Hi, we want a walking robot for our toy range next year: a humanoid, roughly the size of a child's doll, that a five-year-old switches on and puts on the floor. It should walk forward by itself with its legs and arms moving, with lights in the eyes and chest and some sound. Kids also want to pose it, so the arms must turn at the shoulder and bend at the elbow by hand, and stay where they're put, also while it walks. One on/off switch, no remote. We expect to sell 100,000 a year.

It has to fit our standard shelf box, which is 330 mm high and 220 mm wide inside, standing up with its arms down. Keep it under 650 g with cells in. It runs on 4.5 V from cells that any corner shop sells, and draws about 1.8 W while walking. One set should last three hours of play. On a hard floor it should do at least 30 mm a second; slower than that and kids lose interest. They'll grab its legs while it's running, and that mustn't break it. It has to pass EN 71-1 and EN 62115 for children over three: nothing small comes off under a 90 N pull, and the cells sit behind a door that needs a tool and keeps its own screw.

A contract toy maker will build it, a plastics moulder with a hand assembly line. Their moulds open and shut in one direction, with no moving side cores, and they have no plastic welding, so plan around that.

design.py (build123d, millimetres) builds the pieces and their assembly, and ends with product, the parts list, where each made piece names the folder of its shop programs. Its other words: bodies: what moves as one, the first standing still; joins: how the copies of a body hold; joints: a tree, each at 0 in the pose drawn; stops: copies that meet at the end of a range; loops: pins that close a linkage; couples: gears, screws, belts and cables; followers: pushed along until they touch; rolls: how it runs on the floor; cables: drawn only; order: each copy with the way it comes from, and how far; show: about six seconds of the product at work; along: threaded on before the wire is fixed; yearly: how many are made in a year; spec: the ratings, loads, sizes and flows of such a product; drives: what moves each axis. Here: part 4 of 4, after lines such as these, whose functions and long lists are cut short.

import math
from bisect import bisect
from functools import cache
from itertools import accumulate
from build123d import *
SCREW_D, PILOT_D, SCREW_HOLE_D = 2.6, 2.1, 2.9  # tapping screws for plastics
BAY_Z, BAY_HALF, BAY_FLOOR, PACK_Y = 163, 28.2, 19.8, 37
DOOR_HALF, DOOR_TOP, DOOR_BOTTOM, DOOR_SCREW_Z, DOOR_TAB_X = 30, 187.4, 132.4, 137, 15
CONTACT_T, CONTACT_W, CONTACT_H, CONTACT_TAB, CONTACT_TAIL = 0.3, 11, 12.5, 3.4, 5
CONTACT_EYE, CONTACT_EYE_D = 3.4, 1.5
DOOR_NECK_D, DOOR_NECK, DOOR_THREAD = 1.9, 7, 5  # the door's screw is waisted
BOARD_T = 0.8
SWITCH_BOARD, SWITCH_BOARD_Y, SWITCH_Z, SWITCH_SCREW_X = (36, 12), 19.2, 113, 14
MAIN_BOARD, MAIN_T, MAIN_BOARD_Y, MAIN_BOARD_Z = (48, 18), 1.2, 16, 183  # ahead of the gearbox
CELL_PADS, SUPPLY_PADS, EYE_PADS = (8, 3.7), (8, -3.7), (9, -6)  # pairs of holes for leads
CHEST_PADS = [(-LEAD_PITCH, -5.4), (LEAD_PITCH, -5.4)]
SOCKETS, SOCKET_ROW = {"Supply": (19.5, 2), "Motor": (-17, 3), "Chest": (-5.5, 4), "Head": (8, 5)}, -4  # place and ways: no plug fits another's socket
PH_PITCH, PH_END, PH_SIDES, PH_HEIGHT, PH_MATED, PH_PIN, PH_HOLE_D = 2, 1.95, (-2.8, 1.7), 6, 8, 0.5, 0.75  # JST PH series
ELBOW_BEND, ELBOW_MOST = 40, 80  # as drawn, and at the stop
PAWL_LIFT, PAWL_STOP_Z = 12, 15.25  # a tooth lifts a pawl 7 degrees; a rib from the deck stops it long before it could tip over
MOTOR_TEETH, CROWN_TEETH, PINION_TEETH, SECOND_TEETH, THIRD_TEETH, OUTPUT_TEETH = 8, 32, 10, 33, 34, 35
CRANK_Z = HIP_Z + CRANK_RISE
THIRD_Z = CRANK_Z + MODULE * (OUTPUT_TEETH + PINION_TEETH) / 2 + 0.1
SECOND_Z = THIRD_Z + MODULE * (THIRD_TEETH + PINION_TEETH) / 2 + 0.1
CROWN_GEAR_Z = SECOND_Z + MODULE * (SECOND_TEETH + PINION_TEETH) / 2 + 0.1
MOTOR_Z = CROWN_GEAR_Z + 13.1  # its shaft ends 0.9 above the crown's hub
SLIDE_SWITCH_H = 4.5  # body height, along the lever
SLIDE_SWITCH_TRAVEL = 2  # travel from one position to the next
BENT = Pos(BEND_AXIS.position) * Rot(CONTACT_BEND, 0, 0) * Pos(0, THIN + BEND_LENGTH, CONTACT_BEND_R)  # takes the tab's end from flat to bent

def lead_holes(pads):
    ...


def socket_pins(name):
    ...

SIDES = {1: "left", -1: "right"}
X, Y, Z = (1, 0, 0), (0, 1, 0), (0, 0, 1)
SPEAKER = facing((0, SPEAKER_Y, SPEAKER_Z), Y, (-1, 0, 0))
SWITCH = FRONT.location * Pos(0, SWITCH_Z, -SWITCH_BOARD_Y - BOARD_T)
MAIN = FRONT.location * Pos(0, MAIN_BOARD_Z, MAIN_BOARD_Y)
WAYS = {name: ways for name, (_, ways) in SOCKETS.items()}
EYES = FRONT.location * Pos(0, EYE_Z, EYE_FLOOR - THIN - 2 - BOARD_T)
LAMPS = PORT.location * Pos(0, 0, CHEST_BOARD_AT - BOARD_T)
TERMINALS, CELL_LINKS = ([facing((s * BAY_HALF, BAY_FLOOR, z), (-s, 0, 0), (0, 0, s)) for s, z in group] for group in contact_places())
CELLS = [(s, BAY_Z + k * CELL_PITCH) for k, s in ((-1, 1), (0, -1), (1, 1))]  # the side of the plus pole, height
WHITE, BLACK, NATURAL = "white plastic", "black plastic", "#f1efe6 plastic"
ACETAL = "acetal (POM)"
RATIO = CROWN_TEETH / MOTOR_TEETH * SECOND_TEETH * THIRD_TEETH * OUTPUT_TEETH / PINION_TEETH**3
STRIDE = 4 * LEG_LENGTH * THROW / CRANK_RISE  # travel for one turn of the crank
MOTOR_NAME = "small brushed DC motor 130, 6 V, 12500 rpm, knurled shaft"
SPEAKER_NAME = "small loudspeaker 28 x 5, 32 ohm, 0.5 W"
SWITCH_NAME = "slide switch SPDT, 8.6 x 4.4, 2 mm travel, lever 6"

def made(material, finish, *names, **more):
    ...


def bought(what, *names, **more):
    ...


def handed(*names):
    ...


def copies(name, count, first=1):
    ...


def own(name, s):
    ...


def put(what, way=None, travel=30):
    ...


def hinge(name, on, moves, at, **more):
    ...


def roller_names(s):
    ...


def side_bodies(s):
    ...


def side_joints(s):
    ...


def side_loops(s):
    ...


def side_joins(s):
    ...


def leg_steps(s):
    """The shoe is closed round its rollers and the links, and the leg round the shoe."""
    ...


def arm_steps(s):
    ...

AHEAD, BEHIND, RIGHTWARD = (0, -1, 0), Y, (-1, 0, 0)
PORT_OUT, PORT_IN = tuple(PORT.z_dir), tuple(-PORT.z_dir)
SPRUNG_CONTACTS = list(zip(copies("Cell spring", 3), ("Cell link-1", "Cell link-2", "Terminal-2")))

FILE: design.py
ORDER = [
    {"group": "port", "steps": [put("Bezel-1"), put("Chest lens-1", PORT_IN, 20), put("Chest board-1", PORT_IN), put(copies("Chest board screw", 2), PORT_IN),
        put("Dome-1", PORT_OUT), put("Arch-1", PORT_OUT)]},
    {"group": "chest", "steps": [put("Torso front-1"), put(["Strap left-1", "Strap right-1", "Badge-1", "Side bar left-1", "Side bar right-1"], AHEAD),
        put("@port", AHEAD, 45), put(copies("Bezel screw", 2), PORT_IN, 20)]},
    {"group": "eyes", "steps": [put("Eye mask-1"), put(copies("Eye ring", 2), AHEAD), put(copies("Pupil", 2), BEHIND)]},
    {"group": "face", "steps": [put("Face plate-1"), put("Mouth-1", BEHIND, 45), put(["Eye lens left-1", "Eye lens right-1"], AHEAD), put("@eyes", BEHIND, 45),
        put("Eye board-1", BEHIND), put(copies("Eye screw", 2), BEHIND)]},
    {"group": "head", "steps": [
        put("Head rear-1"), put(["Speaker basket-1", "Speaker cone-1", "Speaker gasket-1", "Speaker terminals-1"], AHEAD, 45), put("Speaker pad-1", AHEAD, 40),
        put("Speaker clamp-1", AHEAD, 40), put(copies("Speaker screw", 2), AHEAD, 40),
        put("Crown-1", AHEAD, 50), put("@face", AHEAD, 45), put("Helmet front-1", AHEAD, 50), put(copies("Head screw", 4), BEHIND, 45), put("Ear-1", X, 10),
        put("Ear-2", RIGHTWARD, 10)]},
    {"group": "motor", "steps": [put(["Motor-1", "Motor shaft-1"]), put("Motor pinion-1", (0, 0, -1), 10)]},
    {"group": "clutch", "steps": [put("Crankshaft-1"), *(put(name, RIGHTWARD) for name in ("Clutch ring-1", "Output gear-1", "Clutch spring-1", "Clutch washer-1")),
        put("Clutch clip-1", AHEAD, 10)]},
    {"group": "main board", "steps": [put("Main board-1"), put([f"{name} socket-1" for name in SOCKETS], AHEAD, 10)]},
    *leg_steps(1), *leg_steps(-1),
    {"group": "mechanism", "steps": [
        put("Gearbox right-1"), put(copies("Gear pin", 3), X), put("@clutch", X, 60),
        *(put(name, X, 40) for name in ("Third gear-1", "Crown gear-1", "Second gear-1", "@motor", "@main board", "Gearbox left-1")), put(copies("Gearbox screw", 4), X),
        put("Motor plug-1", AHEAD, 15),
        put("Crank-1", X, 15), put("Crank-2", RIGHTWARD, 15), put(copies("Hip shaft", 3), X, 80),
        put("@left leg", X, 40), put("@right leg", RIGHTWARD, 40), put("Arm lever-1", X), put("Arm lever-2", RIGHTWARD)]},
    {"group": "switch", "steps": [put("Switch board-1"), put(["Switch body-1", "Switch lever-1"], BEHIND, 10)]},
    *({"group": f"contact {n}", "steps": [put(plate), put(spring, (s, 0, 0), 10)]} for n, ((spring, plate), (s, _)) in enumerate(zip(SPRUNG_CONTACTS, CELLS), 1)),
    put("Torso rear-1"), put("Terminal-1", BEHIND), *(put(f"@contact {n}", BEHIND) for n in (1, 2, 3)),
    put("@switch", AHEAD, 40), put(copies("Switch board screw", 2), AHEAD), put("@mechanism", AHEAD, 80), put(copies("Mounting screw", 4), AHEAD),
    put("@head", AHEAD, 80), put(["Supply plug-1", "Head plug-1", "Chest plug-1"], AHEAD, 15), put("@chest", AHEAD, 70), put(copies("Torso screw", 6), BEHIND, 45),
    *arm_steps(1), *arm_steps(-1),
    put(copies("Cell", 3), BEHIND),
    {"group": "door", "steps": [put("Battery door-1"), put("Door screw-1", BEHIND, 15), put("Door screw keeper-1", AHEAD, 15)]},
    {"put": ["@door"], "turn": {"at": [0, PACK_Y, DOOR_TOP], "axis": X, "angle": 15}, "path": [[0, 0.8, -3], [0, 20, 0]]},
]


def lead(finish, *way):
    return {"d": 1, "finish": f"{finish} plastic", "through": [["torso", list(spot), list(heading)] for spot, heading in way]}


def to_tab(terminal):
    eye = (terminal * BENT * Pos(0, -CONTACT_EYE, CONTACT_T)).position
    return eye, (math.copysign(1, eye.X), 0.4, 0)


def to_hole(board_place, pads, k):
    return (board_place * Pos(*lead_holes(pads)[k])).position, Plane(board_place).z_dir


def from_switch(pads, k):
    return (SWITCH * Pos(*lead_holes(pads)[k], BOARD_T)).position, AHEAD


def up_the_back(k):
    """From the switch board, behind the gearbox and up a lane on the left."""
    spot, _ = start = from_switch(CELL_PADS, k)
    return [start, ((spot.X + 3.8, LANE_Y, spot.Z + 1.4), (1, 0, 0.5)), ((LANE_X + k * LANE_PITCH, LANE_Y, 131), Z)]


def from_plug(name, way):
    return (MAIN * Pos(*socket_pins(name)[way], MAIN_T + PH_MATED)).position, AHEAD


def to_neck(name, way, x):
    """From a plug, over the main board's top edge and up beside the gearbox."""
    spot, _ = start = from_plug(name, way)
    return [start, ((spot.X, spot.Y - 4.5, spot.Z + 5), Z), ((x, -20, 193.2), BEHIND), ((x, -13.5, 193.4), (0, 1, 0.2)), ((x * 0.95, -8, 198), (0, 0.4, 1))]


LANE_X, LANE_Y, LANE_PITCH = 18.2, 15.4, 1.2
COLOURS = ("red", "black")
# One rail: three AA cells, 4.5 V, 0.35 A walking and 1.1 A stalled, through the switch board's resettable fuse (holds 0.5 A, trips at 1 A) and the slide switch,
# to the main board by the supply plug (2 A).
# Motor: MOSFET Q1, motor plug; the controller reads its current on R5, and stops it after a second above 0.6 A.
# Loudspeaker, 0.3 W at most: Q2; eye LEDs, 14 mA: one output of the controller; both by the head plug, through the neck.
# Chest LEDs, 10 mA each: one output for each colour, chest plug.
# Leads are 28 AWG. Each is soldered to its unit while that is built aside, and all but the two from the cells end in a keyed plug on the main board, which faces the open chest; none crosses a joint.
CABLES = [
    lead("black", *up_the_back(0), ((LANE_X, LANE_Y, 168), Z), ((13, 17.4, 178), RIGHTWARD), ((-21, 17.4, 178), RIGHTWARD), to_tab(TERMINALS[1])),
    lead("red", *up_the_back(1), to_tab(TERMINALS[0])),
    *(lead(COLOURS[k], from_switch(SUPPLY_PADS, k), ((11 + 2.5 * k, 15.4, 112), (1, 0, 0.8)), ((15.4 + 1.3 * k, 12, 124), (0, -0.5, 1)), ((15.4 + 1.3 * k, 0, 133), (0, -1, 0.5)),
        ((15.4 + 1.3 * k, -16, 150), (0, -0.5, 1)), ((18.5 + 2 * k, -30, 173), (0, -0.2, 1)), (from_plug("Supply", k)[0], BEHIND)) for k in (0, 1)),
    *(lead(COLOURS[k], *to_neck("Motor", 2 * k, -14 + 1.5 * k), ((-7, s * 6.6, MOTOR_Z + 31), (1, 0, -0.2)), ((-1, s * 6.6, MOTOR_Z + 27.3), (1, 0, -0.3))) for k, s in enumerate(SIDES)),
    *(lead(COLOURS[k], *to_neck("Head", k, 11.6 + 1.2 * k), ((8 + 2 * k, -6, 218), (0, -0.2, 1)), to_hole(EYES, EYE_PADS, k)) for k in (0, 1)),
    *(lead(COLOURS[k], *to_neck("Head", 3 + k, 14 + 1.2 * k), ((6 + 2 * k, 11, 218), (-0.3, 0.6, 1)), ((SPEAKER * Pos(s * 1.35, -8.9, -3.9)).position, BEHIND)) for k, s in enumerate(SIDES)),
    *(lead(colour, from_plug("Chest", k), ((-15, -37 - 1.2 * k, 177), (-1, -0.2, -0.3)), ((-27 - 1.2 * k, -27, 168), (0, 1, -0.7)), ((-14, -19 + 1.2 * k, 156), (1, 0, -0.4)),
        to_hole(LAMPS, CHEST_PADS[k // 2], 1 - k % 2)) for k, colour in enumerate(("red", "green", "blue", "black"))),
]

product = {
    "name": "Space Warrior walking toy robot",
    "yearly": 100000,
    "pieces": {
        **made("ABS", WHITE, "Torso rear", "Torso front", "Arch", "Battery door", "Helmet front", "Face plate", "Head rear", "Speaker clamp"),
        **made("ABS", WHITE, *handed("Leg outer", "Leg inner", "Upper arm outer", "Upper arm inner", "Forearm outer", "Forearm inner", "Hand")),
        **made("ABS", BLACK, "Badge", "Bezel", "Crown", "Ear", "Mouth", "Shin strip", "Knee cap", "Ankle cap", "Forearm cap",
            *handed("Strap", "Side bar", "Shoulder pad", "Shoe outer", "Shoe inner")),
        **made("ABS", "#3a3a3c plastic", *handed("Gearbox")),
        **made("ABS", "#b9b9b6 plastic", *handed("Arm insert")),
        **made("ABS", "#241c14 plastic", "Eye mask"),
        **made("ABS", "#94702a plastic", "Eye ring"),
        **made("ABS", "clear", "Dome", *handed("Eye lens")),  # the clear grade, MABS
        **made("ABS", "#b45c08 plastic", "Pupil"),  # tinted MABS, which the LED shines through
        **made("ABS", "#c4c4d0 plastic", "Chest lens"),  # frosted MABS, which the LEDs shine through
        **made(ACETAL, NATURAL, "Motor pinion", "Crown gear", "Second gear", "Third gear", "Output gear", "Clutch ring", "Crank", "Arm lever", "Link", "Roller", "Pawl"),
        **made("rubber NR", "black rubber", "Tyre"),
        **made("bolt steel 23MnB4", "zinc steel", "Crankshaft"), **made("spring steel", "steel", "Hip shaft"),
        **made("spring steel", "steel", "Clutch spring", "Shoulder spring"), **made("spring steel", "nickel", "Cell spring"),
        **made("steel DC01", "nickel", "Terminal", "Cell link", set=True),
        **made("FR4", "green", "Main board", "Switch board", "Eye board", "Chest board"),
        **bought("TAPPING 2.6x6", "Chest board screw", "Switch board screw"),
        **bought("TAPPING 2.6x8", "Torso screw", "Head screw", "Speaker screw", "Gearbox screw", "Mounting screw", "Leg screw", "Shoe screw",
            "Bezel screw", "Arm screw", "Forearm screw"),
        **bought("TAPPING 2.6x12", "Eye screw", "Shoulder screw"),
        **bought("ISO2338 2x22", "Gear pin"), **bought("ISO2338 2x20", "Axle"), **bought("ISO2338 3x28", "Ankle pin"), **bought("ISO2338 3x12", "Link pin"),
        **bought("shim ring DIN988 4 x 8 x 0.5", "Clutch washer", material="steel", finish="steel", grams=0.15), **bought("DIN6799 3.2", "Clutch clip"),
        **bought("ORING 6x1.5", "Elbow O-ring"), **bought("ORING 8x1.5", "Wrist O-ring"),
        **bought("captive tapping screw 2.6 x 12, waist 1.9 x 7", "Door screw", material="zinc steel", finish="zinc steel", grams=0.55,
            threads=[{"male": True, "d": SCREW_D, "pitch": -1, "from": [0, 0, -DOOR_NECK], "to": [0, 0, -DOOR_NECK - DOOR_THREAD]}]),
        **{f"{name} {part}": {"bought": f"JST PH connector, {ways} ways, 2 A: header B{ways}B-PH-K and crimp housing PHR-{ways}", "material": "PA6", "finish": NATURAL,
            "grams": round(0.05 * (ways + 1), 2)} for name, ways in WAYS.items() for part in ("socket", "plug")},
        **bought("polyamide retaining washer 1.9 x 4.5 x 0.5 for a 2.6 screw", "Door screw keeper", material="PA6", finish=NATURAL, grams=0.01, flexible=True),
        **bought("self-adhesive foam pad 7 x 1.5", "Speaker pad", material="foam", finish="black", grams=0.01),
        **bought("large or penny washer ISO7093 M3, 9 x 0.8, zinc steel", "Shoulder washer", material="zinc steel", finish="zinc steel", grams=0.35),
        **bought("CELL AA", "Cell"),
        **bought(MOTOR_NAME, "Motor", material="steel", finish="zinc steel", grams=16.6),
        **bought(MOTOR_NAME, "Motor shaft", material="steel", finish="steel", grams=0.27),
        **bought(SWITCH_NAME, "Switch body", material="zinc steel", finish="zinc steel", grams=0.4),
        **bought(SWITCH_NAME, "Switch lever", material="pom", finish=BLACK, grams=0.05),
        **bought(SPEAKER_NAME, "Speaker basket", material="zinc steel", finish="zinc steel", grams=5.2),
        **bought(SPEAKER_NAME, "Speaker cone", material="paper or polyester film", finish="black", grams=0.16, flexible=True),
        **bought(SPEAKER_NAME, "Speaker gasket", material="grey board", finish="grey", grams=0.08),
        **bought(SPEAKER_NAME, "Speaker terminals", material="epoxy board with solder pads", finish="green", grams=0.03),
    },
    "bodies": {
        "torso": ["Torso rear-1"],
        # The output gear is loose on the crankshaft, and turns with it only until the clutch slips
        "crank": ["Crankshaft-1", *copies("Crank", 2), "Output gear-1", "Clutch ring-1", "Clutch spring-1", "Clutch washer-1", "Clutch clip-1"],
        "third gear": ["Third gear-1"], "second gear": ["Second gear-1"], "crown gear": ["Crown gear-1"], "rotor": ["Motor shaft-1", "Motor pinion-1"], "switch": ["Switch lever-1"],
        **side_bodies(1), **side_bodies(-1),
    },
    "joins": [
        *([name, to, "glue"] for name, to in (("Badge-1", "Torso front-1"), ("Arch-1", "Bezel-1"), ("Dome-1", "Bezel-1"), ("Chest lens-1", "Bezel-1"), ("Mouth-1", "Face plate-1"),
            ("Speaker pad-1", "Speaker basket-1"))),
        ["Motor pinion-1", "Motor shaft-1", "press"], ["Clutch ring-1", "Crankshaft-1", "press"], ["Switch body-1", "Switch board-1", "solder"],
        *([f"{name} socket-1", "Main board-1", "solder"] for name in SOCKETS),
        *([spring, plate, "solder"] for spring, plate in SPRUNG_CONTACTS),
        *([plate, "Torso rear-1", "stake"] for plate in (*copies("Terminal", 2), *copies("Cell link", 2))),  # the tab is bent over, not upset
        *side_joins(1), *side_joins(-1),
    ],
    "joints": [
        *(hinge(name, "torso", name, (0, 0, z)) for name, z in (("crank", CRANK_Z), ("third gear", THIRD_Z), ("second gear", SECOND_Z), ("crown gear", CROWN_GEAR_Z))),
        {"name": "rotor", "type": "hinge", "on": "torso", "moves": "rotor", "at": [0, 0, MOTOR_Z], "axis": Z},
        {"name": "switch", "type": "slide", "on": "torso", "moves": "switch", "at": [0, SWITCH_BOARD_Y + BOARD_T + SLIDE_SWITCH_H, SWITCH_Z], "axis": RIGHTWARD,
            "range": [0, SLIDE_SWITCH_TRAVEL]},
        *side_joints(1), *side_joints(-1),
    ],
    "stops": [
        *({"joint": f"{SIDES[s]} elbow", "at": end, "between": [own("Forearm outer", s), own("Upper arm outer", s)]} for s in SIDES for end in (ELBOW_BEND - ELBOW_MOST, ELBOW_BEND)),
        *({"joint": f"{end} pawl", "at": -PAWL_LIFT, "between": [f"Pawl-{n}", own("Shoe outer", s)]} for s in SIDES for end, n, _ in roller_names(s)),
    ],
    "loops": side_loops(1) + side_loops(-1),
    "couples": [
        {"follows": "third gear", "drive": "crank", "ratio": -OUTPUT_TEETH / PINION_TEETH, "between": ["Third gear-1", "Output gear-1"]},
        {"follows": "second gear", "drive": "third gear", "ratio": -THIRD_TEETH / PINION_TEETH, "between": ["Second gear-1", "Third gear-1"]},
        {"follows": "crown gear", "drive": "second gear", "ratio": -SECOND_TEETH / PINION_TEETH, "between": ["Crown gear-1", "Second gear-1"]},
        {"follows": "rotor", "drive": "crown gear", "ratio": CROWN_TEETH / MOTOR_TEETH, "between": ["Motor pinion-1", "Crown gear-1"]},
    ],
    "followers": [{"joint": f"{end} pawl", "between": [f"Pawl-{n}", f"Roller-{n}"], "toward": 1} for s in SIDES for end, n, _ in roller_names(s)],
    "rolls": {"along": AHEAD, "wheels": [[f"{end} roller", *copies("Tyre", 2, 2 * n - 1)] for s in SIDES for end, n, _ in roller_names(s)]},
    # The motor gives 0.7 mN m at its best and 2.7 stalled on 4.5 V; four stages pass on 65%; the clutch slips at 0.13 N m.
    "drives": [{"joint": "crank", "by": ["Motor-1", "Motor shaft-1"], "rated": round(0.0007 * RATIO * 0.65, 3), "peak": 0.13, "speed": 300}],
    "cables": CABLES,
    "order": ORDER,
    "show": [
        {"move": {"switch": SLIDE_SWITCH_TRAVEL}, "seconds": 0.3},
        {"light": True, "seconds": 0.4},
        {"move": {"crank": 720, "roll": 2 * STRIDE}, "seconds": 2.4, "steady": True},
        {"move": {"right shoulder": -90, "right elbow": -40, "right wrist": -90, "left wrist": 90, "left shoulder": 30, "left elbow": 30}, "seconds": 1},
        {"move": {"crank": 1080, "roll": 3 * STRIDE}, "seconds": 1.2, "steady": True},
        {"move": {"right shoulder": 0, "right elbow": 0, "right wrist": 0, "left wrist": 0, "left shoulder": 0, "left elbow": 0}, "seconds": 1},
    ],
    "spec": {"grams": 450, "size": [195, None, 290], "volts": 4.5, "watts": 1.8},
}
